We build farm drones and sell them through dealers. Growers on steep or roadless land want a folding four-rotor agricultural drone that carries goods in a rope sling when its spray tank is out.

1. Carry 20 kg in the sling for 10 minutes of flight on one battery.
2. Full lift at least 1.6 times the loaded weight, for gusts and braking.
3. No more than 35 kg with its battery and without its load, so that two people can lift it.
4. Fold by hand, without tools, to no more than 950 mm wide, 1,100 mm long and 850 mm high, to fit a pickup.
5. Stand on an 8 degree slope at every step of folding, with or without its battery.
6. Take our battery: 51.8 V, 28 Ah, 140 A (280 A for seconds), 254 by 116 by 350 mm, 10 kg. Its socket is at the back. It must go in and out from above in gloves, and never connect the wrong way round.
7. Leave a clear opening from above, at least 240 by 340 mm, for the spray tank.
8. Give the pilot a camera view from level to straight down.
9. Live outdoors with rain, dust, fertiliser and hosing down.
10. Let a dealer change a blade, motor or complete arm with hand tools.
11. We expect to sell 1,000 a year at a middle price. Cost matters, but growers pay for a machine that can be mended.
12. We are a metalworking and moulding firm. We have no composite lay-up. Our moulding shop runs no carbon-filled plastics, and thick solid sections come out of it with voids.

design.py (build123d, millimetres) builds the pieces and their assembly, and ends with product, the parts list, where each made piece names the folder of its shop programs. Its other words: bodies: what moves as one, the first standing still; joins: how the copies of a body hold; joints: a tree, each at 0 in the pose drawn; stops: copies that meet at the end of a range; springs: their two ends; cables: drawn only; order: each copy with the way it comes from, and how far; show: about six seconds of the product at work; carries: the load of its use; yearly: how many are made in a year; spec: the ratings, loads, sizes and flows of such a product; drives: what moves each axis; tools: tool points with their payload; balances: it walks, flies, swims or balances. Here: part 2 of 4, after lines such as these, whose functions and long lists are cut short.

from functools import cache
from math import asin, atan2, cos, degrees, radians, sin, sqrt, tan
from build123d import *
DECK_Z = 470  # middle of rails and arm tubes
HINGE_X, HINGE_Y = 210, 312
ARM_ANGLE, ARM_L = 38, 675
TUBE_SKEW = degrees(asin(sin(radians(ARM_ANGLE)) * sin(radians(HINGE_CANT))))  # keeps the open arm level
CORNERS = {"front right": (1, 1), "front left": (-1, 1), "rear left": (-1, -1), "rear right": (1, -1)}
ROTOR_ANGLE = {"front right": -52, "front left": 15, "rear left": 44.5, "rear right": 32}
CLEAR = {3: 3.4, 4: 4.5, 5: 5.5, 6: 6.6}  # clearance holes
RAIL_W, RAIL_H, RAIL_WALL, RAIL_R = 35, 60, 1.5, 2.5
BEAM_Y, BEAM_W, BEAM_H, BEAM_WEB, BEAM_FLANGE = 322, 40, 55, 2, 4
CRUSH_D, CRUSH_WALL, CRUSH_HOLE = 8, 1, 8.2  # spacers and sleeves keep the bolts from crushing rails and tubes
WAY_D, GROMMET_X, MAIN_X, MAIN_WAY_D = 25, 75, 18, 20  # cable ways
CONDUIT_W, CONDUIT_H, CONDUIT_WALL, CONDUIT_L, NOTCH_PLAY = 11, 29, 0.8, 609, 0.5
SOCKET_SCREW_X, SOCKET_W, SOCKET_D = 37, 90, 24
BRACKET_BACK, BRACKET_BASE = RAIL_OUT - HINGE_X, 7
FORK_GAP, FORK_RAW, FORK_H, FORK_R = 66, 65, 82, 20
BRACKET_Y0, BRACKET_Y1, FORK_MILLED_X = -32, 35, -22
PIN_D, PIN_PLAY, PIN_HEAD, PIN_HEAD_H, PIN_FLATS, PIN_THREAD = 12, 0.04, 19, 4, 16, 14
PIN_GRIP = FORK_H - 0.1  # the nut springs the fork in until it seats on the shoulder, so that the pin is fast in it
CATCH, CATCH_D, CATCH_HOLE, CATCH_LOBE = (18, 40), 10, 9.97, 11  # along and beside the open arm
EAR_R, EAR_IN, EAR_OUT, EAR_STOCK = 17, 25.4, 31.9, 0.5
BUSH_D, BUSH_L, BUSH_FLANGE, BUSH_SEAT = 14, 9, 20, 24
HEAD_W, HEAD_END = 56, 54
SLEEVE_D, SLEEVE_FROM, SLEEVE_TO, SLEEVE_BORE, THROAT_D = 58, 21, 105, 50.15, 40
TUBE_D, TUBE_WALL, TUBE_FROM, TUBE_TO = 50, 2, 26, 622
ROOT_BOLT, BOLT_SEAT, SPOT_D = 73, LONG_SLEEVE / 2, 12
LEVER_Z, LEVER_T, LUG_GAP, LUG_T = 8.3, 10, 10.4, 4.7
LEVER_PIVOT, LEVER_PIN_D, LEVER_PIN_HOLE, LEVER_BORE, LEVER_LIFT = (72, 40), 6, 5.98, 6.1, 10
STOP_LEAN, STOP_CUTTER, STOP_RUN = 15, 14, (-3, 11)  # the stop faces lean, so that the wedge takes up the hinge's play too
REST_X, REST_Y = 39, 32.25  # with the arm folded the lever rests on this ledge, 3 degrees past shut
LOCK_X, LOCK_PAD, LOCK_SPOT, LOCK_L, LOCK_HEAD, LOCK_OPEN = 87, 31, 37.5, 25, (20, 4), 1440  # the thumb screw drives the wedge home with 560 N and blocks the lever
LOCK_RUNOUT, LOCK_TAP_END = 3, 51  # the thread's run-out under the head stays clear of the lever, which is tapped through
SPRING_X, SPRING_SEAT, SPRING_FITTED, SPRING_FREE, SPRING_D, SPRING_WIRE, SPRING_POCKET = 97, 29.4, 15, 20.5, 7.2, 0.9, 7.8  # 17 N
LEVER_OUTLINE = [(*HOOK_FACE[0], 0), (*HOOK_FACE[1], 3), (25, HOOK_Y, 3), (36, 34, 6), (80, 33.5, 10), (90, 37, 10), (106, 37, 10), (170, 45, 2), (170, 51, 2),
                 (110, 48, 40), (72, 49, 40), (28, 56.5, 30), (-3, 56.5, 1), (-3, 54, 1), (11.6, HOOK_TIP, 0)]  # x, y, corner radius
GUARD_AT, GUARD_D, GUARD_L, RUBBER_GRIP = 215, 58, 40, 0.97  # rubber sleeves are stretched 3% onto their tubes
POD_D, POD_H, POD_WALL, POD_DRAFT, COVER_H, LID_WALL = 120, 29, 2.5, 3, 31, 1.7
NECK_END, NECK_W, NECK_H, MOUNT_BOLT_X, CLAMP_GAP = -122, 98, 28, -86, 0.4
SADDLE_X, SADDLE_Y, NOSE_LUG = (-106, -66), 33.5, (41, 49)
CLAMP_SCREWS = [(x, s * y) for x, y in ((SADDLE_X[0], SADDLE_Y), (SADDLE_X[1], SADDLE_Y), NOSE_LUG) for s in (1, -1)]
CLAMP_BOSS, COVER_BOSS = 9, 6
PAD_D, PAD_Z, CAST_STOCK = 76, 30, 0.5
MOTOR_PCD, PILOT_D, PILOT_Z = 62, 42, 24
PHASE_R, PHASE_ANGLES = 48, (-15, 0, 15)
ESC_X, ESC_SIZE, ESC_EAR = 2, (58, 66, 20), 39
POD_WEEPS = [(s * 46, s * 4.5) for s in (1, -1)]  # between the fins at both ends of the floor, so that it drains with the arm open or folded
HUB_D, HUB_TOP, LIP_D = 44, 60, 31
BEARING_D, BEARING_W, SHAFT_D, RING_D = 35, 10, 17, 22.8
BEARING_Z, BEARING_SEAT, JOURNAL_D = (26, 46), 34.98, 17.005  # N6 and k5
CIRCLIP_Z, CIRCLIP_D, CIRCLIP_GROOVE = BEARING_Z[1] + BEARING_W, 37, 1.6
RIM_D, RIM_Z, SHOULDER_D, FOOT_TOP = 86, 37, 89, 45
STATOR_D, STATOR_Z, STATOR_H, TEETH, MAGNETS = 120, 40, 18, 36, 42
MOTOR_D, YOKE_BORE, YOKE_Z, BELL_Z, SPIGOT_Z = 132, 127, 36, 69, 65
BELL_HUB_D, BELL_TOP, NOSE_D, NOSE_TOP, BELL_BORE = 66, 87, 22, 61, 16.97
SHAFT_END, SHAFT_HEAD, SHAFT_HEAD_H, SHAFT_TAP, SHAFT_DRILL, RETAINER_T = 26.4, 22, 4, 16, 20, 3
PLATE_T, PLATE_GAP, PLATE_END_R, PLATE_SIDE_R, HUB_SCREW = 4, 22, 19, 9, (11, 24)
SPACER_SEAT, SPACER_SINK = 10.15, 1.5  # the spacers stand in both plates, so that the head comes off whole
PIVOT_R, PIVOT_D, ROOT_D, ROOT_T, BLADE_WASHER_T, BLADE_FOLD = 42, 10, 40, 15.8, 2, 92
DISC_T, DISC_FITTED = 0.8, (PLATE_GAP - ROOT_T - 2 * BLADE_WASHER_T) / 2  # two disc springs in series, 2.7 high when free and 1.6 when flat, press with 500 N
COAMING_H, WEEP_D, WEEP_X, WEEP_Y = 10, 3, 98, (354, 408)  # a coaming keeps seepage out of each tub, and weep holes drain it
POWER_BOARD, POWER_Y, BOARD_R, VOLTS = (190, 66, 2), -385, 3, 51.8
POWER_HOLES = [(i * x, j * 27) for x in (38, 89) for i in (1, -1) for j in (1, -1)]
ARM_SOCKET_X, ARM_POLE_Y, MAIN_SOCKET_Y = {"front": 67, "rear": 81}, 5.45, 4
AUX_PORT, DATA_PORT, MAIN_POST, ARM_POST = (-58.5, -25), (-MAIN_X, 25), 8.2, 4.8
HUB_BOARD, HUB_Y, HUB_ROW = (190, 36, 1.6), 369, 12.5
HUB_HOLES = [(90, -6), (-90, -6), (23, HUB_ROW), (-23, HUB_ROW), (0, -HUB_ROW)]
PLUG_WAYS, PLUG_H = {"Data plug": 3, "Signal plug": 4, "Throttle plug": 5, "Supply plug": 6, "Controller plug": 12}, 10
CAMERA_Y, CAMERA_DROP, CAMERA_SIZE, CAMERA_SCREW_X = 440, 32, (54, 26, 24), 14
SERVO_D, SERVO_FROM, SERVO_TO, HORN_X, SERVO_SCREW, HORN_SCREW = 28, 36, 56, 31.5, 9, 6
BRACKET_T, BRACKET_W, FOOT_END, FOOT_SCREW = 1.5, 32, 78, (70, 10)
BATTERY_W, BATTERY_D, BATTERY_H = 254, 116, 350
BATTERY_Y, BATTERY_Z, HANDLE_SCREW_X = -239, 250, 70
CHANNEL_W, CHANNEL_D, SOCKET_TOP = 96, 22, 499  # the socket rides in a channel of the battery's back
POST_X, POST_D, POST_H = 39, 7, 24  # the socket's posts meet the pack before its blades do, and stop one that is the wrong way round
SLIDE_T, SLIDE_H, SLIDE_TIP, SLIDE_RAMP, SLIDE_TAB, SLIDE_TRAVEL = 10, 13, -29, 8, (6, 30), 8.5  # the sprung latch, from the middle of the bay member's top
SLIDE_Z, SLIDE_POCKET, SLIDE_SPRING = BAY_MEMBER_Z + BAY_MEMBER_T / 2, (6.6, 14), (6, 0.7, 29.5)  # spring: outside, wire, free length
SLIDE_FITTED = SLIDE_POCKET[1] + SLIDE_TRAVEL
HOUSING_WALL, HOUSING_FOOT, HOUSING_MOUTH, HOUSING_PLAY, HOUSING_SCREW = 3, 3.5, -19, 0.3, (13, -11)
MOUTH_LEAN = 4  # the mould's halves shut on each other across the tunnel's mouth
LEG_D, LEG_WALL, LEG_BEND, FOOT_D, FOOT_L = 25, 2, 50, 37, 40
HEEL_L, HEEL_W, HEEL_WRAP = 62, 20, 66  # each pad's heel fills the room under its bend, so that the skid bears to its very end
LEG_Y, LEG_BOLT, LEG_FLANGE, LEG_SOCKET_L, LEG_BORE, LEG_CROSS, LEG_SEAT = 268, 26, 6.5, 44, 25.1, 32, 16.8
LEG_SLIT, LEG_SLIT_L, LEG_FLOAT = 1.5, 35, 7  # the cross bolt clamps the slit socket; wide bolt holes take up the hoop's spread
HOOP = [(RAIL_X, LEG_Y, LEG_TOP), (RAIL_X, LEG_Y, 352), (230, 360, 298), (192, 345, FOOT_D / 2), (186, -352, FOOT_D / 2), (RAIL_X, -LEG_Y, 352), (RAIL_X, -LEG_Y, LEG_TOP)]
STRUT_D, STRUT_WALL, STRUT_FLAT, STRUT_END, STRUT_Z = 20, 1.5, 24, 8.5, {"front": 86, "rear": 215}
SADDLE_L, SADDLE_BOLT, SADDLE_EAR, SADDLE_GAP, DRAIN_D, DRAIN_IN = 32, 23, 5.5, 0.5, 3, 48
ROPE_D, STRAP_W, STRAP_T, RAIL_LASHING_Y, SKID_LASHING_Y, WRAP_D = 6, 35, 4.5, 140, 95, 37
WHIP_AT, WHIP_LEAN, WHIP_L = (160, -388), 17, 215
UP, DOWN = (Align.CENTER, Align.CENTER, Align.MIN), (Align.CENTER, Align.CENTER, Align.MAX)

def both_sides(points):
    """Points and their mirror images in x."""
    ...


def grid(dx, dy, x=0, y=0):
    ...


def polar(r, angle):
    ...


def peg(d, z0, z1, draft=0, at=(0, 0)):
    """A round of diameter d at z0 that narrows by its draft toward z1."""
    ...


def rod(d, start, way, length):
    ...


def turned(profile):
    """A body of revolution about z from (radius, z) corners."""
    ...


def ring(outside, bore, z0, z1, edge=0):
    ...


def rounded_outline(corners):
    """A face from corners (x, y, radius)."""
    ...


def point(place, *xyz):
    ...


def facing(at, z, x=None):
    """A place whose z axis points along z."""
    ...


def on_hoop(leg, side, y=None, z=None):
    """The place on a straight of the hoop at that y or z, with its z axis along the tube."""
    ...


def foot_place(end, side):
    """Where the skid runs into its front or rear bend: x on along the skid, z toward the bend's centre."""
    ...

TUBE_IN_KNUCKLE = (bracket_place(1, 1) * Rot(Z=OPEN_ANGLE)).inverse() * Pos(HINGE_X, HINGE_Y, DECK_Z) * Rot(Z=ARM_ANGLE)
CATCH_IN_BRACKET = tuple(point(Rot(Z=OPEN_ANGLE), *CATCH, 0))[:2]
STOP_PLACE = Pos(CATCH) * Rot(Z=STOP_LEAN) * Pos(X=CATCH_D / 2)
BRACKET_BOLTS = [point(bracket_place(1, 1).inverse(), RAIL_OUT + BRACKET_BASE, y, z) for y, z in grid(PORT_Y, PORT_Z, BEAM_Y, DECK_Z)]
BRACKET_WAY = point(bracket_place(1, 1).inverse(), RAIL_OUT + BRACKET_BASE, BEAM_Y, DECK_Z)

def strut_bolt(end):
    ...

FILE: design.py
def slide_outline():
    """The pack's edge pushes the ramp back; the flat underside then stands over the floor of its pocket."""
    back, high = SLIDE_TAB
    return rounded_outline([(SLIDE_TIP, 0, 0.5), (back, 0, 0.5), (back, high, 2), (0, high, 2), (0, SLIDE_H, 0), (SLIDE_TIP + SLIDE_RAMP, SLIDE_H, 1), (SLIDE_TIP, 1.5, 1)])


SLIDE_SEAT = (0, SLIDE_TAB[0] - SLIDE_POCKET[1], SLIDE_H / 2)


@cache
def make_battery_latch():
    with BuildPart() as latch:
        with BuildSketch(Plane.YZ):
            add(slide_outline())
        extrude(amount=SLIDE_T / 2, both=True)
        add(rod(SLIDE_POCKET[0], SLIDE_SEAT, (0, 1, 0), SLIDE_POCKET[1]), mode=Mode.SUBTRACT)
    return latch.part


@cache
def make_battery_spring():
    outside, wire, _ = SLIDE_SPRING
    return ring(outside, outside - 2 * wire, 0, SLIDE_FITTED)


def housing_room():
    """The latch's tunnel, and the window whose two ends stop its tab."""
    wide, back, top = SLIDE_T + 3 * HOUSING_PLAY, SLIDE_TAB[0] + SLIDE_TRAVEL, SLIDE_H + HOUSING_PLAY + HOUSING_WALL
    lean = top * tan(radians(0.6))
    with BuildPart() as room:
        for front, high in ((HOUSING_MOUTH - 2, top - HOUSING_WALL), (-lean, top)):
            with BuildSketch():
                with Locations((0, front)):
                    Rectangle(wide, back + lean - front, align=(Align.CENTER, Align.MIN))
            extrude(amount=high, taper=0.6)
    return room.part


MOUTH_FACE = Plane((0, HOUSING_MOUTH, 0), z_dir=(0, *polar(1, -MOUTH_LEAN)))


@cache
def make_latch_housing():
    back = SLIDE_TAB[0] + SLIDE_TRAVEL + HOUSING_WALL
    with BuildPart() as housing:
        with BuildSketch():
            with Locations((0, (back + HOUSING_MOUTH) / 2)):
                RectangleRounded(SLIDE_T + 3 * HOUSING_PLAY + 2 * HOUSING_WALL, back - HOUSING_MOUTH, 2)
        extrude(amount=SLIDE_H + HOUSING_PLAY + HOUSING_WALL, taper=1)
        split(bisect_by=MOUTH_FACE)
        with BuildSketch():
            SlotCenterPoint((0, HOUSING_SCREW[1]), HOUSING_SCREW, 12)
        extrude(amount=HOUSING_FOOT, taper=2)
        add([housing_room()] + [peg(CLEAR[4], 0, HOUSING_FOOT, -1, at) for at in both_sides([HOUSING_SCREW])], mode=Mode.SUBTRACT)
    return housing.part


# ---------------------------------------------------------------- Landing gear

def leg_socket_core():
    core = peg(LEG_BORE - 2 * CAST_STOCK, -LEG_SOCKET_L, -LEG_FLANGE - CAST_STOCK, 1.5)
    return core.fillet(1.5, core.edges().sort_by(Axis.Z)[-1:])


@cache
def leg_socket_casting():
    with BuildPart() as socket:
        with BuildSketch(Plane.XY.reverse()):
            RectangleRounded(RAIL_W - 1, 2 * LEG_BOLT + 16, 8)
        extrude(amount=LEG_FLANGE, taper=3)
        add(peg(33, -1, -LEG_SOCKET_L, 1))
        with BuildSketch(Plane.XY.reverse().offset(1)):  # seats of the cross bolt
            RectangleRounded(14, 34.5, 2)
        extrude(amount=LEG_CROSS + 6, taper=1)
        add(leg_socket_core(), mode=Mode.SUBTRACT)
    return socket.part


@cache
def make_leg_socket():
    with BuildPart() as socket:
        add(leg_socket_casting())
        add([peg(LEG_BORE, -LEG_SOCKET_L, -LEG_FLANGE), peg(LEG_BORE + 1, -LEG_SOCKET_L, 1 - LEG_SOCKET_L, 45)], mode=Mode.SUBTRACT)
        with Locations((0, LEG_BOLT), (0, -LEG_BOLT)):
            Hole(LEG_FLOAT / 2)
        add(rod(CLEAR[5], (0, -20, -LEG_CROSS), (0, 1, 0), 40), mode=Mode.SUBTRACT)
        with Locations((0, 0, -LEG_SOCKET_L)):
            Box(RAIL_W, LEG_SLIT, LEG_SLIT_L, align=UP, mode=Mode.SUBTRACT)
    return socket.part


def strut(end):
    """A tube along x whose ends are pressed flat, thin along z."""
    bolt = strut_bolt(end).X
    flat, wide = bolt + STRUT_END - STRUT_FLAT, radians(90) * (STRUT_D - STRUT_WALL) + STRUT_WALL
    round_end = flat - 1.2 * STRUT_D
    with BuildPart() as tube:
        with BuildSketch(Plane.YZ):
            Circle(STRUT_D / 2)
            Circle(STRUT_D / 2 - STRUT_WALL, mode=Mode.SUBTRACT)
        extrude(amount=round_end)
        with BuildSketch(Plane.YZ.offset(round_end)):
            Circle(STRUT_D / 2)
        with BuildSketch(Plane.YZ.offset(flat)):
            SlotOverall(wide, 2 * STRUT_WALL)
        loft()
        with BuildSketch(Plane.YZ.offset(round_end)):
            Circle(STRUT_D / 2 - STRUT_WALL)
        with BuildSketch(Plane.YZ.offset(flat - 1)):
            SlotOverall(wide - 2 * STRUT_WALL - 0.4, 0.7)
        loft(mode=Mode.SUBTRACT)
        with BuildSketch(Plane.YZ.offset(flat)):
            SlotOverall(wide, 2 * STRUT_WALL)
        extrude(amount=STRUT_FLAT)
        add(peg(DRAIN_D, 0, STRUT_D, 0, (bolt - DRAIN_IN, 0)), mode=Mode.SUBTRACT)
        with Locations((bolt, 0, STRUT_WALL)):
            Hole(CLEAR[5] / 2)
        mirror(about=Plane.YZ)
    return tube.part


@cache
def make_front_strut():
    return strut("front")


@cache
def make_rear_strut():
    return strut("rear")


def saddle_block():
    with BuildPart() as block:
        with BuildSketch(Plane.XY.offset(STRUT_WALL)):
            RectangleRounded(2 * SADDLE_BOLT + 16, SADDLE_L, 8)
        extrude(amount=LEG_D, taper=3)
    return block.part


@cache
def make_strut_saddle():
    """Half of a clamp: the leg lies along y, the strut's flat end between one pair of ears, and a screw draws the other pair shut."""
    with BuildPart() as saddle:
        Cylinder(LEG_D / 2 + 3.5, 2 * SADDLE_L, rotation=(90, 0, 0))
        Box(4 * SADDLE_BOLT, 2 * SADDLE_L, SADDLE_EAR, align=UP)
        add(saddle_block(), mode=Mode.INTERSECT)
        Cylinder(LEG_D / 2, 2 * SADDLE_L, rotation=(90, 0, 0), mode=Mode.SUBTRACT)
        add(peg(12, STRUT_WALL, SADDLE_GAP / 2, 5, (SADDLE_BOLT, 0)))
        with Locations((-SADDLE_BOLT - 7, 0, STRUT_WALL)):  # land of the gate
            Box(2.2, 4, 2.6, align=UP)
        add([peg(CLEAR[5], 0, SADDLE_EAR, -1, at) for at in both_sides([(SADDLE_BOLT, 0)])], mode=Mode.SUBTRACT)
    return saddle.part


@cache
def make_foot_pad():
    bore = LEG_D * RUBBER_GRIP
    with BuildPart() as pad:
        with BuildSketch(Plane.XZ):  # heel
            Polygon((0, -FOOT_D), (HEEL_L, -FOOT_D), (HEEL_L, LEG_BEND - HEEL_L / tan(radians(HEEL_WRAP))), (0, LEG_BEND), align=None)
            with Locations((0, LEG_BEND)):
                Circle(LEG_BEND, mode=Mode.SUBTRACT)
        extrude(amount=HEEL_W / 2, both=True)
        with BuildSketch(Plane.YZ):  # its round sole
            SlotCenterPoint((0, LEG_BEND), (0, 0), FOOT_D)
        extrude(amount=HEEL_L, mode=Mode.INTERSECT)
        with BuildSketch(Plane.YZ):  # bed of the bend
            Circle(bore / 2)
        revolve(axis=Axis((0, 0, LEG_BEND), (0, -1, 0)), revolution_arc=90, mode=Mode.SUBTRACT)
        with BuildSketch(Plane.YZ):  # sleeve
            Circle(FOOT_D / 2)
            Circle(bore / 2, mode=Mode.SUBTRACT)
        extrude(amount=-FOOT_L)
    return pad.part


# ---------------------------------------------------------------- Folding joint

def bracket_section():
    """The extruded channel, as corners (x, z, radius)."""
    half = [(BRACKET_BACK, FORK_H / 2, 3), (FORK_R + 2, FORK_H / 2, 0.5), (FORK_R + 2, FORK_RAW / 2, 0.5), (BRACKET_BACK + BRACKET_BASE, FORK_RAW / 2, 2)]
    return half + [(x, -z, r) for x, z, r in half[::-1]]


def bracket_outline():
    """The milled outline of the fork, as corners (x, y, radius)."""
    x, y = CATCH_IN_BRACKET
    return [(BRACKET_BACK, BRACKET_Y1, 0), (x - CATCH_LOBE - 2, BRACKET_Y1, 8), (x - CATCH_LOBE, y + CATCH_LOBE, 9), (x + 8, y + CATCH_LOBE, 10),
            (FORK_R, 12, FORK_R), (FORK_R, -15, 18), (-20, BRACKET_Y0, 10), (BRACKET_BACK, BRACKET_Y0, 0)]


@cache
def make_right_bracket():
    with BuildPart() as bracket:
        with BuildSketch(Plane.XZ):
            add(rounded_outline(bracket_section()))
        extrude(amount=60, both=True)
        extrude(rounded_outline(bracket_outline()), FORK_H, both=True, mode=Mode.INTERSECT)
        with Locations((FORK_MILLED_X, 0, 0)):
            Box(60, 120, FORK_GAP, align=(Align.MIN, Align.CENTER, Align.CENTER), mode=Mode.SUBTRACT)
        with Locations((0, 0, FORK_H / 2)):
            CounterSinkHole(PIN_D / 2, PIN_D / 2 + 0.5, counter_sink_angle=90)
        with Locations((*CATCH_IN_BRACKET, FORK_H / 2)):
            CounterSinkHole(CATCH_HOLE / 2, CATCH_D / 2 + 0.5, counter_sink_angle=90)
        add([rod(CLEAR[6], at, (-1, 0, 0), BRACKET_BASE) for at in BRACKET_BOLTS] + [rod(WAY_D, BRACKET_WAY, (-1, 0, 0), BRACKET_BASE)], mode=Mode.SUBTRACT)
    return bracket.part


def other_hand(shape):
    with BuildPart() as part:
        add(shape)
        mirror(about=Plane.XY, mode=Mode.REPLACE)
    return part.part


@cache
def make_left_bracket():
    return other_hand(make_right_bracket())


ALONG_TUBE = TUBE_IN_KNUCKLE * Rot(Y=90)


def knuckle_core():
    mouth, floor = SLEEVE_BORE / 2 - CAST_STOCK, TUBE_FROM + CAST_STOCK
    return ALONG_TUBE * turned([(0, SLEEVE_FROM - 2), (THROAT_D / 2 - 0.5, SLEEVE_FROM - 2), (THROAT_D / 2, floor), (mouth - 1.4, floor), (mouth, SLEEVE_TO), (0, SLEEVE_TO)])


@cache
def knuckle_casting():
    top, slope = EAR_OUT + EAR_STOCK, tan(radians(TUBE_SKEW))

    def bay(s0, s1, z0, z1, r):
        return rounded_outline([(s - z * slope, z, r) for s, z in ((s0, z0), (s1, z0), (s1, z1), (s0, z1))])

    with BuildPart() as lugs:  # they carry the lever, and their ends stop on the catch pin
        for side in (1, -1):
            with BuildSketch(Plane.YZ):
                Polygon(*[(y, LEVER_Z + side * (LUG_GAP / 2 + z)) for y, z in ((18, -0.15), (48, 0.25), (48, LUG_T - 0.35), (18, LUG_T + 0.25))][::side], align=None)
            extrude(amount=SLEEVE_TO)
        stop = CATCH[0] + CATCH_D / 2 - 3 * CAST_STOCK
        extrude(rounded_outline([(86, 18, 0), (79, 47, 7), (stop, 47, 2), (stop - 1, 18, 0)]), top, both=True, mode=Mode.INTERSECT)
    with BuildPart() as knuckle:
        with BuildSketch(Plane.XZ):
            Polygon((-EAR_R - 3, -top), (24, -top), (34, -23), (HEAD_END, -21), (HEAD_END, top), (-EAR_R - 3, top), align=None)
        extrude(amount=HEAD_W / 2 + 1, both=True, taper=1.5)
        extrude(rounded_outline([(-EAR_R, -12.5, EAR_R), (26, -HEAD_W / 2, 10), (70, -HEAD_W / 2, 0), (70, HEAD_W / 2, 0), (26, HEAD_W / 2, 10), (-EAR_R, 12.5, EAR_R)]), FORK_H, both=True, mode=Mode.INTERSECT)
        for side in (1, -1):  # pockets between the ribs
            for z0, z1 in ((-36, -4.5), (21, 28)) if side > 0 else ((-36, 1), (5, 28)):
                with BuildSketch(Plane.XZ.offset(-side * (HEAD_W / 2 + 1))):
                    add(bay(TUBE_FROM + 1, HEAD_END - 6, z0, z1, 2.5))
                extrude(amount=side * 15, taper=3, mode=Mode.SUBTRACT)
        add(ALONG_TUBE * peg(SLEEVE_D, SLEEVE_FROM - 1, SLEEVE_TO))
        with BuildSketch(Plane.XZ):  # the cables pass between the ears
            add(bay(-40, SLEEVE_FROM, -EAR_IN, EAR_IN, 3))
        extrude(amount=SLEEVE_D / 2 + 1, both=True, taper=-1.5, mode=Mode.SUBTRACT)
        with BuildSketch(Plane.XZ):  # seats of the cross bolt
            with Locations(Rot(Z=TUBE_SKEW) * Pos(ROOT_BOLT, 0)):
                RectangleRounded(18, 2 * BOLT_SEAT + 2.6, 2)
        extrude(amount=12, both=True, taper=2)
        add(lugs.part)
        under = Plane((0, TUBE_D / 2 + 1, LEVER_Z), x_dir=(1, 0, 0), z_dir=(0, 1, 0))
        for start, end, high in ((REST_X - 3, REST_X + 3, REST_Y), (LOCK_X - 9, SPRING_X + 6, LOCK_PAD)):  # the lever's rest, and the pad of lock screw and spring
            with BuildSketch(under):
                with Locations(((start + end) / 2, 0)):
                    RectangleRounded(end - start, LUG_GAP + 3, 1.5)
            extrude(amount=high - under.origin.Y, taper=4)
        spring = Pos(SPRING_X, 0, LEVER_Z) * Rot(X=-90)
        add([spring * peg(SPRING_POCKET, SPRING_SEAT, SPRING_SEAT + 3, -6), knuckle_core()], mode=Mode.SUBTRACT)
    return knuckle.part


@cache
def make_right_knuckle():
    with BuildPart() as knuckle:
        add(knuckle_casting())
        add([ALONG_TUBE * peg(SLEEVE_BORE, TUBE_FROM, SLEEVE_TO), ALONG_TUBE * peg(SLEEVE_BORE + 2, SLEEVE_TO, SLEEVE_TO - 2, 45)], mode=Mode.SUBTRACT)
        for side in (1, -1):
            add([peg(BUSH_SEAT, side * EAR_OUT, side * FORK_H), TUBE_IN_KNUCKLE * peg(SPOT_D, side * BOLT_SEAT, side * FORK_H, 0, (ROOT_BOLT, 0))], mode=Mode.SUBTRACT)
            add(peg(BUSH_D + 1, side * EAR_OUT, side * (EAR_OUT - 1), 45), mode=Mode.SUBTRACT)
        add(TUBE_IN_KNUCKLE * peg(CRUSH_HOLE, -FORK_H, FORK_H, 0, (ROOT_BOLT, 0)), mode=Mode.SUBTRACT)
        for at, d in (((0, 0), BUSH_D), (LEVER_PIVOT, LEVER_PIN_HOLE)):
            with Locations(at):
                Hole(d / 2)
        with BuildSketch(Plane.XY.offset(LEVER_Z)):  # the milled stop faces
            SlotCenterPoint(*[point(STOP_PLACE, -STOP_CUTTER / 2, y) for y in STOP_RUN[::-1]], STOP_CUTTER)
        extrude(amount=LUG_GAP / 2 + LUG_T + 1, both=True, mode=Mode.SUBTRACT)
        add(Rot(Y=TUBE_SKEW) * knuckle.part, mode=Mode.REPLACE)  # the sleeve's axis is the datum
    return knuckle.part


@cache
def make_left_knuckle():
    return other_hand(make_right_knuckle())


def hinge_pin_profile():
    r, head, end = (PIN_D - PIN_PLAY) / 2, PIN_HEAD / 2, -PIN_GRIP - PIN_THREAD
    return [(0, end), (3, end), (4, end + 1), (4, -PIN_GRIP - 2), (3.1, -PIN_GRIP - 2), (3.1, -PIN_GRIP), (r - 0.3, -PIN_GRIP), (r, 1 - PIN_GRIP), (r, 0), (head, 0), (head, PIN_HEAD_H - 0.5), (head - 0.5, PIN_HEAD_H), (0, PIN_HEAD_H)]


@cache
def make_hinge_pin():
    with BuildPart() as pin:
        add(turned(hinge_pin_profile()))
        Box(2 * PIN_HEAD, PIN_FLATS, 3 * FORK_H, mode=Mode.INTERSECT)  # spanner flats
    return pin.part


@cache
def make_latch_lever():
    with BuildPart() as lever:
        extrude(rounded_outline(LEVER_OUTLINE), LEVER_T / 2, both=True)
        with Locations(LEVER_PIVOT):
            Hole(LEVER_BORE / 2)
        for d, x, floor in ((SPRING_POCKET, SPRING_X, SPRING_SEAT + SPRING_FITTED), (SPRING_POCKET, LOCK_X, LOCK_SPOT), (5, LOCK_X, LOCK_TAP_END)):
            add(rod(d, (x, 0, 0), (0, 1, 0), floor), mode=Mode.SUBTRACT)
    return lever.part


@cache
def make_latch_spring():
    return ring(SPRING_D, SPRING_D - 2 * SPRING_WIRE, 0, SPRING_FITTED)


@cache
def make_guard_ring():
    return ring(GUARD_D, TUBE_D * RUBBER_GRIP, -GUARD_L / 2, GUARD_L / 2)


# ---------------------------------------------------------------- Motor mount and motor

def pod(high, inset):
    """A drum under the motor and a box over the tube's end; with an inset, the room inside, whose skirt is no thicker than the lid."""
    skirt = min(inset, LID_WALL)
    with BuildPart() as body:
        with BuildSketch():
            with Locations((NECK_END / 2, 0)):
                RectangleRounded(-NECK_END - 2 * skirt, NECK_W - 2 * skirt, 9 - skirt)
        extrude(amount=NECK_H - inset, taper=POD_DRAFT)
        fillet(body.edges().group_by(Axis.Z)[-1], 4 - skirt)
        drum = peg(POD_D - 2 * skirt, 0, high - inset, POD_DRAFT)
        add(drum.fillet(5 - skirt, drum.edges().sort_by(Axis.Z)[-1:]))
    return body.part


def tube_room():
    return rod(TUBE_D, (NECK_END - 1, 0, 0), (1, 0, 0), 70)


def screw_wells(boss):
    return [peg(8.4, boss, NECK_H, -2.2, at) for at in CLAMP_SCREWS[:4]]


def pod_half(high, boss, wall):
    """Either half of the housing: two saddles grip the tube, each between two screws."""
    with BuildPart() as half:
        add(pod(high, 0))
        with BuildSketch():
            for at in CLAMP_SCREWS[4:]:
                SlotCenterPoint(Vector(at) * 0.9, at, 11)
        extrude(amount=boss, taper=POD_DRAFT)
        add(peg(16, PAD_Z + CAST_STOCK, NECK_H, -6, (MOUNT_BOLT_X, 0)))
        add(peg(SPOT_D, BOLT_SEAT, PAD_Z + CAST_STOCK, -6, (MOUNT_BOLT_X, 0)), mode=Mode.SUBTRACT)  # seat of the cross bolt's washer
        add(pod(high, wall), mode=Mode.SUBTRACT)
        with BuildSketch():
            with Locations(*[(x, 0) for x in SADDLE_X]):
                Rectangle(5, 2 * SADDLE_Y)
        extrude(amount=NECK_H - 1, taper=-1.5)
        add([peg(13, 0, NECK_H - 1, -2.2, at) for at in CLAMP_SCREWS[:4]] + [peg(13, TUBE_D / 2 - 2, NECK_H - 1, -6, (MOUNT_BOLT_X, 0))])
        add([tube_room(), *screw_wells(boss)], mode=Mode.SUBTRACT)
    return half.part


def pilot_core():
    return peg(PILOT_D - 2 * CAST_STOCK, POD_H - POD_WALL, PAD_Z + CAST_STOCK, 4)


def tap_leads():
    return [peg(2.5, 0, CLAMP_BOSS, -2.2, at) for at in CLAMP_SCREWS]


MOTOR_SCREWS, PHASE_WAYS = [polar(MOTOR_PCD / 2, a) for a in range(45, 360, 90)], [polar(PHASE_R, a) for a in PHASE_ANGLES]


@cache
def mount_casting():
    with BuildPart() as mount:
        add([pod_half(POD_H, CLAMP_BOSS, POD_WALL), peg(PAD_D, PAD_Z + CAST_STOCK, POD_H - 1, -10)])
        add([pilot_core(), *tap_leads()], mode=Mode.SUBTRACT)
    return mount.part


@cache
def make_motor_mount():
    with BuildPart() as mount:
        add(mount_casting())
        add(peg(PAD_D + 6, PAD_Z, PAD_Z + 1), mode=Mode.SUBTRACT)
        for places, d in (([(0, 0)], PILOT_D), (MOTOR_SCREWS, CLEAR[5]), (PHASE_WAYS + [(MOUNT_BOLT_X, 0)], CRUSH_HOLE), (CLAMP_SCREWS, 4)):
            with Locations(*places):
                Hole(d / 2)
    return mount.part


ESC_SCREWS = [(ESC_X, ESC_EAR), (ESC_X, -ESC_EAR)]


def clamp_slit():
    """The gap along the neck that the screws draw shut."""
    return Solid.make_box(SADDLE_X[1] - NECK_END + 14, POD_D, CLAMP_GAP, Plane((NECK_END - 2, -POD_D / 2, 0)))


@cache
def controller_cover_casting():
    with BuildPart() as cover:
        add(pod_half(COVER_H, COVER_BOSS, LID_WALL))
        for y in range(-27, 28, 9):  # cooling fins
            with BuildSketch(Plane.XY.offset(COVER_H)):
                with Locations((0, y)):
                    SlotOverall(2 * round(sqrt(50**2 - y**2)), 3)
            extrude(amount=7, taper=4)
        add([peg(8, COVER_H + 4, COVER_H, -5, at) for at in ESC_SCREWS])
        add(clamp_slit(), mode=Mode.SUBTRACT)
    return cover.part


@cache
def make_controller_cover():
    with BuildPart() as cover:
        add(controller_cover_casting())
        for places, d in ((CLAMP_SCREWS, CLEAR[4]), ([(MOUNT_BOLT_X, 0)], CRUSH_HOLE), (ESC_SCREWS, 3), (POD_WEEPS, WEEP_D)):
            with Locations(*places):
                Hole(d / 2)
    return cover.part


def carrier_core():
    return peg(BEARING_D - 2 * CAST_STOCK, HUB_TOP + CAST_STOCK, BEARING_Z[0] + CAST_STOCK, 1.5)


@cache
def carrier_casting():
    rim, top = RIM_D / 2, HUB_TOP + CAST_STOCK
    with BuildPart() as carrier:
        add(turned([(rim - 3.5, RIM_Z), (SHOULDER_D / 2 + 0.7, RIM_Z), (SHOULDER_D / 2 + 0.5, STATOR_Z + CAST_STOCK), (rim + 0.9, STATOR_Z + CAST_STOCK), (rim + 0.5, top), (rim - 2.6, top)]))
        add([peg(HUB_D, RIM_Z, top, 1.5), peg(HUB_D, RIM_Z, PILOT_Z - CAST_STOCK, 1.5)])
        for angle in range(0, 360, 45):
            with BuildSketch(Plane.YZ.rotated((0, 0, angle)).offset(HUB_D / 2 - 3)):
                high = FOOT_TOP - 1 if angle % 90 else CIRCLIP_Z
                Polygon((-1.9, RIM_Z), (1.9, RIM_Z), (1.1, high), (-1.1, high), align=None)
            extrude(amount=rim - HUB_D / 2 + 1)
        for at in MOTOR_SCREWS:
            add([peg(11, RIM_Z, PAD_Z - CAST_STOCK, 2, at), peg(11, RIM_Z, FOOT_TOP, 1.5, at)])
            add([peg(3, RIM_Z, PAD_Z - CAST_STOCK, -2.5, at), peg(3, RIM_Z, FOOT_TOP, -2.5, at)], mode=Mode.SUBTRACT)
        add([carrier_core(), peg(LIP_D - 2 * CAST_STOCK, PILOT_Z - CAST_STOCK, BEARING_Z[0] + CAST_STOCK, 5)], mode=Mode.SUBTRACT)
    return carrier.part


@cache
def make_stator_carrier():
    pilot, seat, rim = PILOT_D / 2 - 0.03, BEARING_SEAT / 2, RIM_D / 2 - 0.02
    with BuildPart() as carrier:
        add(carrier_casting())
        add(turned([(LIP_D / 2, PILOT_Z), (pilot - 0.5, PILOT_Z), (pilot, PILOT_Z + 0.5), (pilot, PAD_Z), (SHOULDER_D / 2, PAD_Z), (SHOULDER_D / 2, STATOR_Z), (rim, STATOR_Z), (rim, HUB_TOP - 0.5), (rim - 0.5, HUB_TOP),
                    (seat + 0.5, HUB_TOP), (seat, HUB_TOP - 0.5), (seat, BEARING_Z[0]), (LIP_D / 2, BEARING_Z[0])]), mode=Mode.INTERSECT)
        add(peg(CIRCLIP_D, CIRCLIP_Z, CIRCLIP_Z + CIRCLIP_GROOVE), mode=Mode.SUBTRACT)
        with Locations(*[(*at, FOOT_TOP) for at in MOTOR_SCREWS]):
            Hole(2.5)
    return carrier.part


def bell_room():
    room = peg(BELL_HUB_D - 6, BELL_Z, BELL_TOP - 4, 3)
    return room.fillet(1.5, room.edges().sort_by(Axis.Z)[-1:])


def bell_pins(z):
    return [peg(3, BELL_TOP - 7, z, -3, at) for at in grid(*HUB_SCREW)]

@cache
def bell_casting():
    outer, spigot, top = MOTOR_D / 2 + CAST_STOCK, YOKE_BORE / 2 + CAST_STOCK, BELL_TOP + CAST_STOCK
    with BuildPart() as bell:
        add(turned([(0, BELL_Z), (spigot - 3.8, BELL_Z), (spigot - 3.5, SPIGOT_Z - CAST_STOCK), (spigot, SPIGOT_Z - CAST_STOCK), (spigot + 0.2, BELL_Z - CAST_STOCK), (outer + 0.15, BELL_Z - CAST_STOCK), (outer + 0.2, BELL_Z),
                    (outer, BELL_Z + 3), (BELL_HUB_D / 2 + 1.5, BELL_Z + 3), (BELL_HUB_D / 2, BELL_Z + 4.5), (BELL_HUB_D / 2 - 0.7, top), (0, top)]))
        for angle in range(30, 360, 60):  # ribs that fan air through the windows
            with BuildSketch(Plane.YZ.rotated((0, 0, angle)).offset(BELL_HUB_D / 2 - 2)):
                Polygon((-1.6, BELL_Z + 2), (1.6, BELL_Z + 2), (1, BELL_Z + 13), (-1, BELL_Z + 13), align=None)
            with BuildSketch(Plane.YZ.rotated((0, 0, angle)).offset(spigot - 1)):
                Polygon((-1.6, BELL_Z + 2), (1.6, BELL_Z + 2), (1.55, BELL_Z + 2.9), (-1.55, BELL_Z + 2.9), align=None)
            loft()
        add([peg(17, BELL_Z, BELL_Z + 3, -5, polar(48, a)) for a in range(15, 360, 30)] + [bell_room()], mode=Mode.SUBTRACT)
        add([peg(NOSE_D + 2, CIRCLIP_Z - CAST_STOCK, top - 1, -1.5)] + [peg(10, BELL_Z + 4, top - 1, -2, at) for at in grid(*HUB_SCREW)])
        add([peg(14.8, BELL_Z, z, -2.3) for z in (top, CIRCLIP_Z - CAST_STOCK)] + bell_pins(top) + bell_pins(BELL_Z + 4), mode=Mode.SUBTRACT)
    return bell.part


@cache
def make_motor_bell():
    spigot, bore, nose = YOKE_BORE / 2 - 0.02, BELL_BORE / 2, NOSE_D / 2
    with BuildPart() as bell:
        add(bell_casting())
        add(turned([(bore, CIRCLIP_Z), (nose, CIRCLIP_Z), (nose, NOSE_TOP), (nose + 3.5, NOSE_TOP), (nose + 3.5, SPIGOT_Z), (spigot - 0.5, SPIGOT_Z), (spigot, SPIGOT_Z + 0.5), (spigot, BELL_Z), (MOTOR_D / 2, BELL_Z),
                    (MOTOR_D / 2, BELL_TOP), (bore + 0.5, BELL_TOP), (bore, BELL_TOP - 0.5)]), mode=Mode.INTERSECT)
        with Locations(*grid(*HUB_SCREW)):
            Hole(2.5, 2 * BELL_TOP)
    return bell.part


def shaft_profile():
    r, head, top = JOURNAL_D / 2, SHAFT_HEAD / 2 - 0.02, BELL_TOP + SHAFT_HEAD_H
    return [(0, SHAFT_END), (r - 0.5, SHAFT_END), (r, SHAFT_END + 1), (r, BELL_TOP - 2), (SHAFT_D / 2 - 0.3, BELL_TOP - 2), (SHAFT_D / 2 - 0.3, BELL_TOP), (head, BELL_TOP), (head, top - 0.5), (head - 0.5, top), (0, top)]


@cache
def make_motor_shaft():
    with BuildPart() as shaft:
        add(turned(shaft_profile()))
        add(turned([(0, SHAFT_END), (3, SHAFT_END), (3, SHAFT_END + SHAFT_TAP), (2.5, SHAFT_END + SHAFT_TAP), (2.5, SHAFT_END + SHAFT_DRILL), (0, SHAFT_END + SHAFT_DRILL + 1.5)]), mode=Mode.SUBTRACT)
    return shaft.part


SPACER_H = BEARING_Z[1] - BEARING_Z[0] - BEARING_W
RINGS = {"retainer": (NOSE_D - 0.5, CLEAR[6], RETAINER_T), "inner": (NOSE_D - 0.5, SHAFT_D + 0.25, SPACER_H), "outer": (BEARING_D - 0.3, LIP_D, SPACER_H)}  # outside, bore, length


@cache
def make_shaft_retainer():
    return ring(*RINGS["retainer"][:2], 0, RETAINER_T)


@cache
def make_inner_spacer():
    return ring(*RINGS["inner"][:2], 0, SPACER_H)


@cache
def make_outer_spacer():
    return ring(*RINGS["outer"][:2], 0, SPACER_H)


PLATE_OUTLINE = [(i * x, j * y, r) for i, j in ((1, 1), (-1, 1), (-1, -1), (1, -1)) for x, y, r in [(PIVOT_R + PLATE_END_R, 13, PLATE_END_R - 1), (HUB_SCREW[0] + 4, HUB_SCREW[1] + 10, PLATE_SIDE_R)][::i * j]]


@cache
def make_rotor_plate():
    with BuildPart() as plate:
        with BuildSketch():
            add(rounded_outline(PLATE_OUTLINE))
            Circle(SHAFT_HEAD / 2, mode=Mode.SUBTRACT)
            with Locations(*both_sides([(PIVOT_R, 0)])):
                Circle(PIVOT_D / 2, mode=Mode.SUBTRACT)
            with Locations(*grid(*HUB_SCREW)):
                Circle(CLEAR[5] / 2, mode=Mode.SUBTRACT)
        extrude(amount=PLATE_T)
        with Locations(*[(*at, PLATE_T) for at in grid(*HUB_SCREW)]):
            Hole(SPACER_SEAT / 2, SPACER_SINK)
    return plate.part


# ---------------------------------------------------------------- Camera mount

def angle_piece(x, z, to_x, to_z):
    """A sheet angle, BRACKET_W wide, with its outer corner at (x, z)."""
    i, k, t = (1 if to_x > x else -1), (1 if to_z > z else -1), BRACKET_T
    with BuildPart() as angle:
        with BuildSketch(Plane.XZ):
            add(rounded_outline([(x, to_z, 0), (x, z, 2 * t), (to_x, z, 0), (to_x, z + k * t, 0), (x + i * t, z + k * t, t), (x + i * t, to_z, 0)]))
        extrude(amount=BRACKET_W / 2, both=True)
        fillet([e for e in angle.edges() if abs(e.length - t) < 1e-6], 4)
    return angle.part


SHELF_Z, SHELF_END, LEG_END = -CAMERA_SIZE[2] / 2 - BRACKET_T, -22, 11


@cache
def make_camera_bracket():
    with BuildPart() as bracket:
        add(angle_piece(SERVO_TO, CAMERA_DROP, FOOT_END, -LEG_END))
        for side in (1, -1):
            add([rod(CLEAR[3], (SERVO_TO, side * SERVO_SCREW, 0), (1, 0, 0), 3), peg(CLEAR[3], CAMERA_DROP, 0, 0, (FOOT_SCREW[0], side * FOOT_SCREW[1]))], mode=Mode.SUBTRACT)
    return bracket.part


@cache
def make_camera_cradle():
    with BuildPart() as cradle:
        add(angle_piece(HORN_X, SHELF_Z, SHELF_END, LEG_END))
        for side in (1, -1):
            add([rod(CLEAR[3], (HORN_X, side * HORN_SCREW, 0), (-1, 0, 0), 3), peg(CLEAR[3], SHELF_Z, 0, 0, (side * CAMERA_SCREW_X, 0))], mode=Mode.SUBTRACT)
    return cradle.part


# ---------------------------------------------------------------- Boards

def bare_board(size, holes, posts=()):
    with BuildPart() as board:
        with BuildSketch():
            RectangleRounded(*size[:2], BOARD_R)
            with Locations(*holes):
                Circle(1.6, mode=Mode.SUBTRACT)
            for x, y, d in posts:
                with Locations((x, y)):
                    Circle(d / 2, mode=Mode.SUBTRACT)
        extrude(amount=size[2])
    return board.part


@cache
def make_power_board():
    return bare_board(POWER_BOARD, POWER_HOLES, both_sides([(MAIN_X, MAIN_SOCKET_Y, MAIN_POST)] + [(x, s * ARM_POLE_Y, ARM_POST) for x in ARM_SOCKET_X.values() for s in (1, -1)]))


@cache
def make_signal_board():
    return bare_board(HUB_BOARD, HUB_HOLES)


# ---------------------------------------------------------------- Bought parts

HEADS = {("cap", 3): (5.5, 3, 2.5), ("cap", 4): (7, 4, 3), ("cap", 5): (8.5, 5, 4), ("cap", 6): (10, 6, 5),
         ("button", 3): (5.7, 1.65, 2), ("button", 4): (7.6, 2.2, 2.5), ("button", 5): (9.5, 2.75, 3), ("pan", 2.9): (5.5, 2.4, 2.6), ("pan", 4.2): (8, 3.5, 4)}  # across, high, key
NUTS = {5: (8, 4.7, 6.2), 6: (10, 3, 3), 8: (13, 6.8, 9.2)}  # across flats, hexagon's height, whole height


@cache
def screw(kind, d, length):
    head, high, key = HEADS[kind, d]
    tip = (0.1 * d, 0.8 * d) if kind == "pan" else (0.38 * d, 0.12 * d)
    crown = {"cap": [(0.5, 0.9), (0.45, 1)], "button": [(0.5, 0.15), (0.45, 0.4), (0.34, 0.75), (0.2, 1)], "pan": [(0.5, 0.58), (0.34, 1)]}[kind]
    with BuildPart() as part:
        add(turned([(0, -length), (tip[0], -length), (d / 2, tip[1] - length), (d / 2, 0), (head / 2, 0), *[(r * head, z * high) for r, z in crown], (0, high)]))
        with BuildSketch(Plane.XY.offset(high)):
            if kind == "pan":
                Rectangle(key, key / 4)
                Rectangle(key / 4, key)
            else:
                RegularPolygon(key / 2, 6, major_radius=False)
        extrude(amount=-0.55 * high, mode=Mode.SUBTRACT)
    return part.part


@cache
def nut(d):
    flats, high, whole = NUTS[d]
    with BuildPart() as part:
        with BuildSketch():
            RegularPolygon(flats / 2, 6, major_radius=False)
        extrude(amount=high)
        if whole > high:
            add(peg(0.94 * flats, high, whole, 20))
        Hole(d / 2)
    return part.part


@cache
def washer(outside, bore, thick):
    return ring(outside, bore, 0, thick)


@cache
def dowel(d, length):
    with BuildPart() as pin:
        Cylinder(d / 2, length, align=UP)
        chamfer(pin.edges().filter_by(GeomType.CIRCLE), d / 10)
    return pin.part


@cache
def make_blade_bolt():
    r, top = PIVOT_D / 2, 2 * PLATE_T + PLATE_GAP
    with BuildPart() as bolt:
        add(turned([(0, -13), (3.25, -13), (4, -12.25), (4, -2.8), (3.1, -2.8), (3.1, 0), (r - 0.3, 0), (r, 0.3), (r, top - 2), (r - 0.3, top - 2), (r - 0.3, top), (8, top), (8, top + 6.4), (7.4, top + 7), (0, top + 7)]))
        with BuildSketch(Plane.XY.offset(top + 7)):
            RegularPolygon(2.5, 6, major_radius=False)
        extrude(amount=-4.2, mode=Mode.SUBTRACT)
    return bolt.part


@cache
def make_disc_spring():
    return turned([(5.1, 0), (10, DISC_FITTED - DISC_T), (10, DISC_FITTED), (5.1, DISC_T)])


@cache
def make_hinge_bush():
    r, outer = PIN_D / 2, BUSH_D / 2
    return turned([(r, 1 - BUSH_L), (outer - 0.5, 1 - BUSH_L), (outer, 1.8 - BUSH_L), (outer, 0), (BUSH_FLANGE / 2, 0), (BUSH_FLANGE / 2, 1), (r + 0.3, 1), (r, 0.7)])


@cache
def make_lock_screw():
    r, high = LOCK_HEAD[0] / 2, LOCK_HEAD[1]
    with BuildPart() as part:
        add(turned([(0, -LOCK_L), (2, -LOCK_L), (2.5, 0.5 - LOCK_L), (2.5, 0), (r - 0.5, 0), (r, 0.5), (r, high - 0.5), (r - 0.5, high), (0, high)]))
        with PolarLocations(r, 36):  # knurl
            Box(0.6, 0.6, high, rotation=(0, 0, 45), align=UP, mode=Mode.SUBTRACT)
    return part.part


@cache
def make_circlip():
    outer = CIRCLIP_D / 2
    with BuildPart() as clip:
        with BuildSketch():
            Circle(outer)
            with Locations((0, -0.7)):
                Circle(outer - 2.7, mode=Mode.SUBTRACT)
            with Locations(*both_sides([(5.9, -14.4)])):
                Circle(2.6)
                Circle(1.25, mode=Mode.SUBTRACT)
            Rectangle(6.8, 2 * outer, align=(Align.CENTER, Align.MAX), mode=Mode.SUBTRACT)
        extrude(amount=1.5)
    return clip.part


@cache
def grommet(hole, bore, flange, panel):
    """The skin across its bore, which the cables pierce, is left out."""
    half = [(bore / 2, 2), (flange / 2 - 0.5, 2), (flange / 2, 1.3), (flange / 2, 0), (hole / 2, 0)]
    return turned([(r, -panel - z) for r, z in half] + half[::-1])


@cache
def cable_bush(length):
    r = WAY_D / 2
    return turned([(r - 1, 0.3 - length), (r - 0.8, -length), (r - 0.3, -length), (r, 1 - length), (r, 0), (r + 1.5, 0), (r + 1.5, 1.5), (r, 1.5), (r - 1, 0.5)])


@cache
def make_conduit():
    with BuildPart() as conduit:
        with BuildSketch(Plane.XZ):
            SlotOverall(CONDUIT_H, CONDUIT_W, rotation=90)
            SlotOverall(CONDUIT_H - 2 * CONDUIT_WALL, CONDUIT_W - 2 * CONDUIT_WALL, rotation=90, mode=Mode.SUBTRACT)
        extrude(amount=CONDUIT_L / 2, both=True)
    return conduit.part


COUPLERS = {"Power coupler": (8.5, 34), "Throttle coupler": (8, 34), "Phase coupler": (6.5, 22)}  # across, long


@cache
def coupler(name):
    """Plug and socket in a lead, mated."""
    r, half = (size / 2 for size in COUPLERS[name])
    return turned([(0, -half), (r - 1, -half), (r, 3 - half), (r, 1), (r - 0.4, 1), (r - 0.4, half - 3), (r - 1, half), (0, half)])


@cache
def make_arm_tube():
    with BuildPart() as tube:
        with BuildSketch(Plane.YZ.offset(TUBE_FROM)):
            Circle(TUBE_D / 2)
            Circle(TUBE_D / 2 - TUBE_WALL, mode=Mode.SUBTRACT)
        extrude(amount=TUBE_TO - TUBE_FROM)
        with Locations((ROOT_BOLT, 0), (ARM_L + MOUNT_BOLT_X, 0)):
            Hole(CRUSH_HOLE / 2)
    return tube.part


@cache
def make_stator():
    with BuildPart() as stack:
        with BuildSketch(Plane.XY.offset(STATOR_Z)):
            Circle(STATOR_D / 2)
            Circle(RIM_D / 2, mode=Mode.SUBTRACT)
            with PolarLocations(0, TEETH, 180 / TEETH):
                Polygon((46.5, -2), (58.3, -3.1), (58.9, -1), (61, -1), (61, 1), (58.9, 1), (58.3, 3.1), (46.5, 2), align=None, mode=Mode.SUBTRACT)
        extrude(amount=STATOR_H)
    return stack.part


@cache
def make_winding():
    with BuildPart() as coil:
        with BuildSketch(Plane.YZ.offset(47)):
            with Locations((0, STATOR_Z + STATOR_H / 2)):
                RectangleRounded(8, STATOR_H + 8, 3.5)
                Rectangle(4.2, STATOR_H, mode=Mode.SUBTRACT)
        extrude(amount=10.5)
    with BuildPart() as winding:
        add(ring(102, 95, STATOR_Z - 5, STATOR_Z - 3))  # the links between the coils
        with PolarLocations(0, TEETH):
            add(coil.part)
    return winding.part


@cache
def make_magnet_ring():
    with BuildPart() as rotor:
        add(ring(MOTOR_D, YOKE_BORE, YOKE_Z, BELL_Z))
        with BuildSketch(Plane.XY.offset(STATOR_Z)):
            with PolarLocations(STATOR_D / 2 + 2.3, MAGNETS):
                Rectangle(3.4, 7.4)
        extrude(amount=STATOR_H)
    return rotor.part


@cache
def module(size, reach, hole=3.2):
    """A cased unit with a screw ear at each end."""
    with BuildPart() as unit:
        with BuildSketch():
            RectangleRounded(*size[:2], 3)
        extrude(amount=size[2])
        chamfer(unit.edges().group_by(Axis.Z)[-1], 1)
        with BuildSketch():
            SlotCenterToCenter(2 * reach, 9)
            with Locations(*both_sides([(reach, 0)])):
                Circle(hole / 2, mode=Mode.SUBTRACT)
        extrude(amount=2)
    return unit.part


@cache
def make_battery_socket():
    top = SOCKET_TOP - DECK_Z
    with BuildPart() as socket:
        with Locations((0, SOCKET_D / 2, top)):
            Box(SOCKET_W, SOCKET_D, 50, align=DOWN)
        chamfer(socket.edges().group_by(Axis.Z)[-1], 2)
        with Locations((0, BATTERY_Y - BATTERY_D / 2 + 9 + BEAM_Y - BEAM_W / 2, top)):  # three blades a pole, two for data
            with GridLocations(8, 0, 8, 1):
                Box(1.5, 12, 15, align=UP)
            with Locations(*both_sides([(POST_X, 0)])):
                Cylinder(POST_D / 2, POST_H, align=UP)
        chamfer(socket.edges().group_by(Axis.Z)[-1], 1.5)
        with Locations(*[facing(at, (0, 1, 0)) for at in both_sides([(SOCKET_SCREW_X, SOCKET_D, 0)])]):
            CounterBoreHole(CLEAR[4] / 2, 4.75, SOCKET_D - 5)
    return socket.part


@cache
def make_arm_plug():
    with BuildPart() as plug:  # XT90, socket and plug mated
        with BuildSketch():
            Polygon((-5, -10.5), (5, -10.5), (5, 7.5), (2, 10.5), (-2, 10.5), (-5, 7.5), align=None)
        extrude(amount=28)
        with Locations(*[(x, -1, z) for x in (5, -5) for z in (18, 21, 24)]):
            Box(1, 14, 1.2, mode=Mode.SUBTRACT)
        add([peg(4.5, 0, -4, 0, (0, s * ARM_POLE_Y)) for s in (1, -1)])
    return plug.part


@cache
def make_main_plug():
    return turned([(0, -4), (4, -4), (4, 0), (7, 0), (7, 10), (7.5, 10), (7.5, 20), (6, 24), (0, 24)])


@cache
def make_return_plug():
    return turned([(0, -4), (4, -4), (4, 0), (5.5, 0), (5.5, 3), (7.5, 3), (7.5, 20), (6, 24), (0, 24)])


@cache
def signal_plug(name):
    long = 2.5 * (PLUG_WAYS[name] + 1)
    with BuildPart() as plug:  # JST XA, header and plug mated
        Box(long, 6.4, 7.6, align=UP)
        Box(long - 1.6, 4.2, PLUG_H, align=UP)
        Box(5, 3.2, PLUG_H, align=(Align.CENTER, Align.MIN, Align.MIN))  # latch
    return plug.part


@cache
def make_satellite_antenna():
    with BuildPart() as antenna:
        add(peg(30, 0, 48, 1))
        fillet(antenna.edges().sort_by(Axis.Z)[-1], 5)
    return antenna.part


@cache
def make_whip_antenna():
    with BuildPart() as whip:
        add([peg(6, 0, 9), peg(14, 0, -14)])
        add(Pos(0, 0, -10) * Rot(Y=-WHIP_LEAN) * turned([(0, -WHIP_L), (5, -WHIP_L), (8, 4 - WHIP_L), (8, -110), (5, -100), (5, 0), (0, 0)]))
    return whip.part


@cache
def make_servo_case():
    with BuildPart() as case:
        add(rod(SERVO_D, (SERVO_FROM, 0, 0), (1, 0, 0), SERVO_TO - SERVO_FROM))
        chamfer(case.edges().filter_by(GeomType.CIRCLE), 1)
        add([rod(8.1, (SERVO_FROM, 0, 0), (1, 0, 0), 8)] + [rod(3, (SERVO_TO, s * SERVO_SCREW, 0), (-1, 0, 0), 6) for s in (1, -1)], mode=Mode.SUBTRACT)
    return case.part


@cache
def make_servo_output():
    with BuildPart() as output:
        add([rod(20, (HORN_X, 0, 0), (1, 0, 0), 4.2), rod(8, (HORN_X, 0, 0), (1, 0, 0), SERVO_FROM - HORN_X + 8)])
        add([rod(3, (HORN_X, s * HORN_SCREW, 0), (1, 0, 0), 5) for s in (1, -1)], mode=Mode.SUBTRACT)
    return output.part


@cache
def make_camera():
    front, low = CAMERA_SIZE[1] / 2, -CAMERA_SIZE[2] / 2
    with BuildPart() as camera:
        Box(*CAMERA_SIZE)
        fillet(camera.edges().filter_by(Axis.Y), 5)
        add([rod(16, (0, front, 0), (0, 1, 0), 7)] + [rod(11, at, (0, 1, 0), 2) for at in both_sides([(18, front, 0)])])  # lens and lamps
        add([rod(12, (0, front + 6, 0), (0, 1, 0), 1)] + [peg(3, low, low + 6, 0, at) for at in both_sides([(CAMERA_SCREW_X, 0)])], mode=Mode.SUBTRACT)
    return camera.part


@cache
def make_leg_lashing():
    with BuildPart() as lashing:
        with BuildSketch(Plane.XZ):
            with Locations(((LEG_D + ROPE_D) / 2, 0)):
                with GridLocations(0, ROPE_D - 1, 1, 6):
                    Circle(ROPE_D / 2)
        revolve(axis=Axis.Z)
    return lashing.part


@cache
def make_rail_lashing():
    with BuildPart() as lashing:
        with BuildSketch():
            RectangleRounded(RAIL_W + 2 * STRAP_T, RAIL_H + 2 * STRAP_T, RAIL_R + STRAP_T)
            RectangleRounded(RAIL_W, RAIL_H, RAIL_R, mode=Mode.SUBTRACT)
        extrude(amount=STRAP_W / 2, both=True)
    return lashing.part


@cache
def make_leg_wrap():
    with BuildPart() as wrap:
        with BuildLine() as path:
            FilletPolyline(on_hoop(4, 1, z=205).position, HOOP[4], point(foot_place(-1, 1), -1, 0, 0), radius=LEG_BEND)
        with BuildSketch(Plane(on_hoop(4, 1, z=205))):
            Circle(WRAP_D / 2)
            Circle(LEG_D / 2 + 0.05, mode=Mode.SUBTRACT)
        sweep(path=path.wire())
        split(bisect_by=Plane(foot_place(-1, 1) * Pos(Z=LEG_BEND) * Rot(Y=89 - HEEL_WRAP)))  # it ends at the pad's heel
    return wrap.part


# ---------------------------------------------------------------- Places, bodies and order of assembly

PLACES, BODIES = {}, {"frame": []}
JOINS, JOINTS, STOPS, SPRINGS, DRIVES = [], [], [], [], []
X, Y, Z, FLIP = Vector(1, 0, 0), Vector(0, 1, 0), Vector(0, 0, 1), Rot(X=180)


def copies(piece, *places, body="frame"):
    """Enters copies of a piece on a body, and gives their names."""
    had = PLACES.setdefault(piece, [])
    names = [f"{piece}-{len(had) + k + 1}" for k in range(len(places))]
    had += places
    BODIES.setdefault(body, []).extend(names)
    return names


def put(steps, names, come=None, travel=20, **more):
    steps.append({"put": names, **({"from": tuple(come), "travel": travel} if come is not None else {}), **more})
    return names[0]


def put_group(steps, name, inner, come=None, travel=20, **more):
    steps.append({"group": name, "steps": inner})
    put(steps, ["@" + name], come, travel, **more)


def hinge(name, on, moves, at, axis, **more):
    JOINTS.append({"name": name, "type": "hinge", "on": on, "moves": moves, "at": tuple(at), "axis": tuple(axis), **more})


def tube_place(sx, sy):
    return Pos(sx * HINGE_X, sy * HINGE_Y, DECK_Z) * Rot(Z=sy * (ARM_ANGLE if sx > 0 else 180 - ARM_ANGLE))


ARM_COUPLER_AT, ARM_LANE = {"plus": 50, "minus": 50, "throttle": 60}, 10  # the leads part just inside the tube's root, the throttle lead clear of its bend at the fold
ARM_WAVES, WAVES_FROM, WAVES_L = 7, 165, 280  # their slack lets the arm fold and the couplers be drawn out
ARM_LEADS = {"plus": (6, "red", "Power coupler", 3.2, 4.5), "minus": (6, "black", "Power coupler", -3.2, -4.5), "throttle": (4, "grey", "Throttle coupler", -8.5, -13.5)}  # across, colour, coupler, z of lead and of coupler


def arm_coupler(corner, lead):
    sx, sy = CORNERS[corner]
    return tube_place(sx, sy) * Pos(ARM_COUPLER_AT[lead], sx * sy * ARM_LANE, ARM_LEADS[lead][4]) * Rot(Y=90)


def phase_loop(corner, k):
    """Corners of a phase lead, and its coupler's place. The loop lets the cover hang 80 below the mount while it is plugged."""
    base, (x, y), z = tube_place(*CORNERS[corner]) * Pos(X=ARM_L), PHASE_WAYS[k], 7
    start, out, turn, back = 20, -17 - 6 * k, -30 - 6 * k, 22 + 7 * k
    run = [point(base, *p) for p in ((start, out, LID_WALL - COVER_H + ESC_SIZE[2]), (start, out, z), (turn, out, z), (turn, back, z), (x, y, z), (x, y, STATOR_Z - 5))]
    return run, facing(run[3] * 0.45 + run[4] * 0.55, run[4] - run[3])


def parked(corner):
    """Rotor turned and blades folded back along the arm; the rear pair stands off a little, to pass the front clip."""
    sx, sy = CORNERS[corner]
    heading = sy * (ARM_ANGLE if sx > 0 else 180 - ARM_ANGLE) + (14 * sx if sy < 0 else 0)
    return {f"{corner} rotor": sx * sy * (heading + 90 - ROTOR_ANGLE[corner]) % 360, f"{corner} blade 1": BLADE_FOLD, f"{corner} blade 2": -BLADE_FOLD}
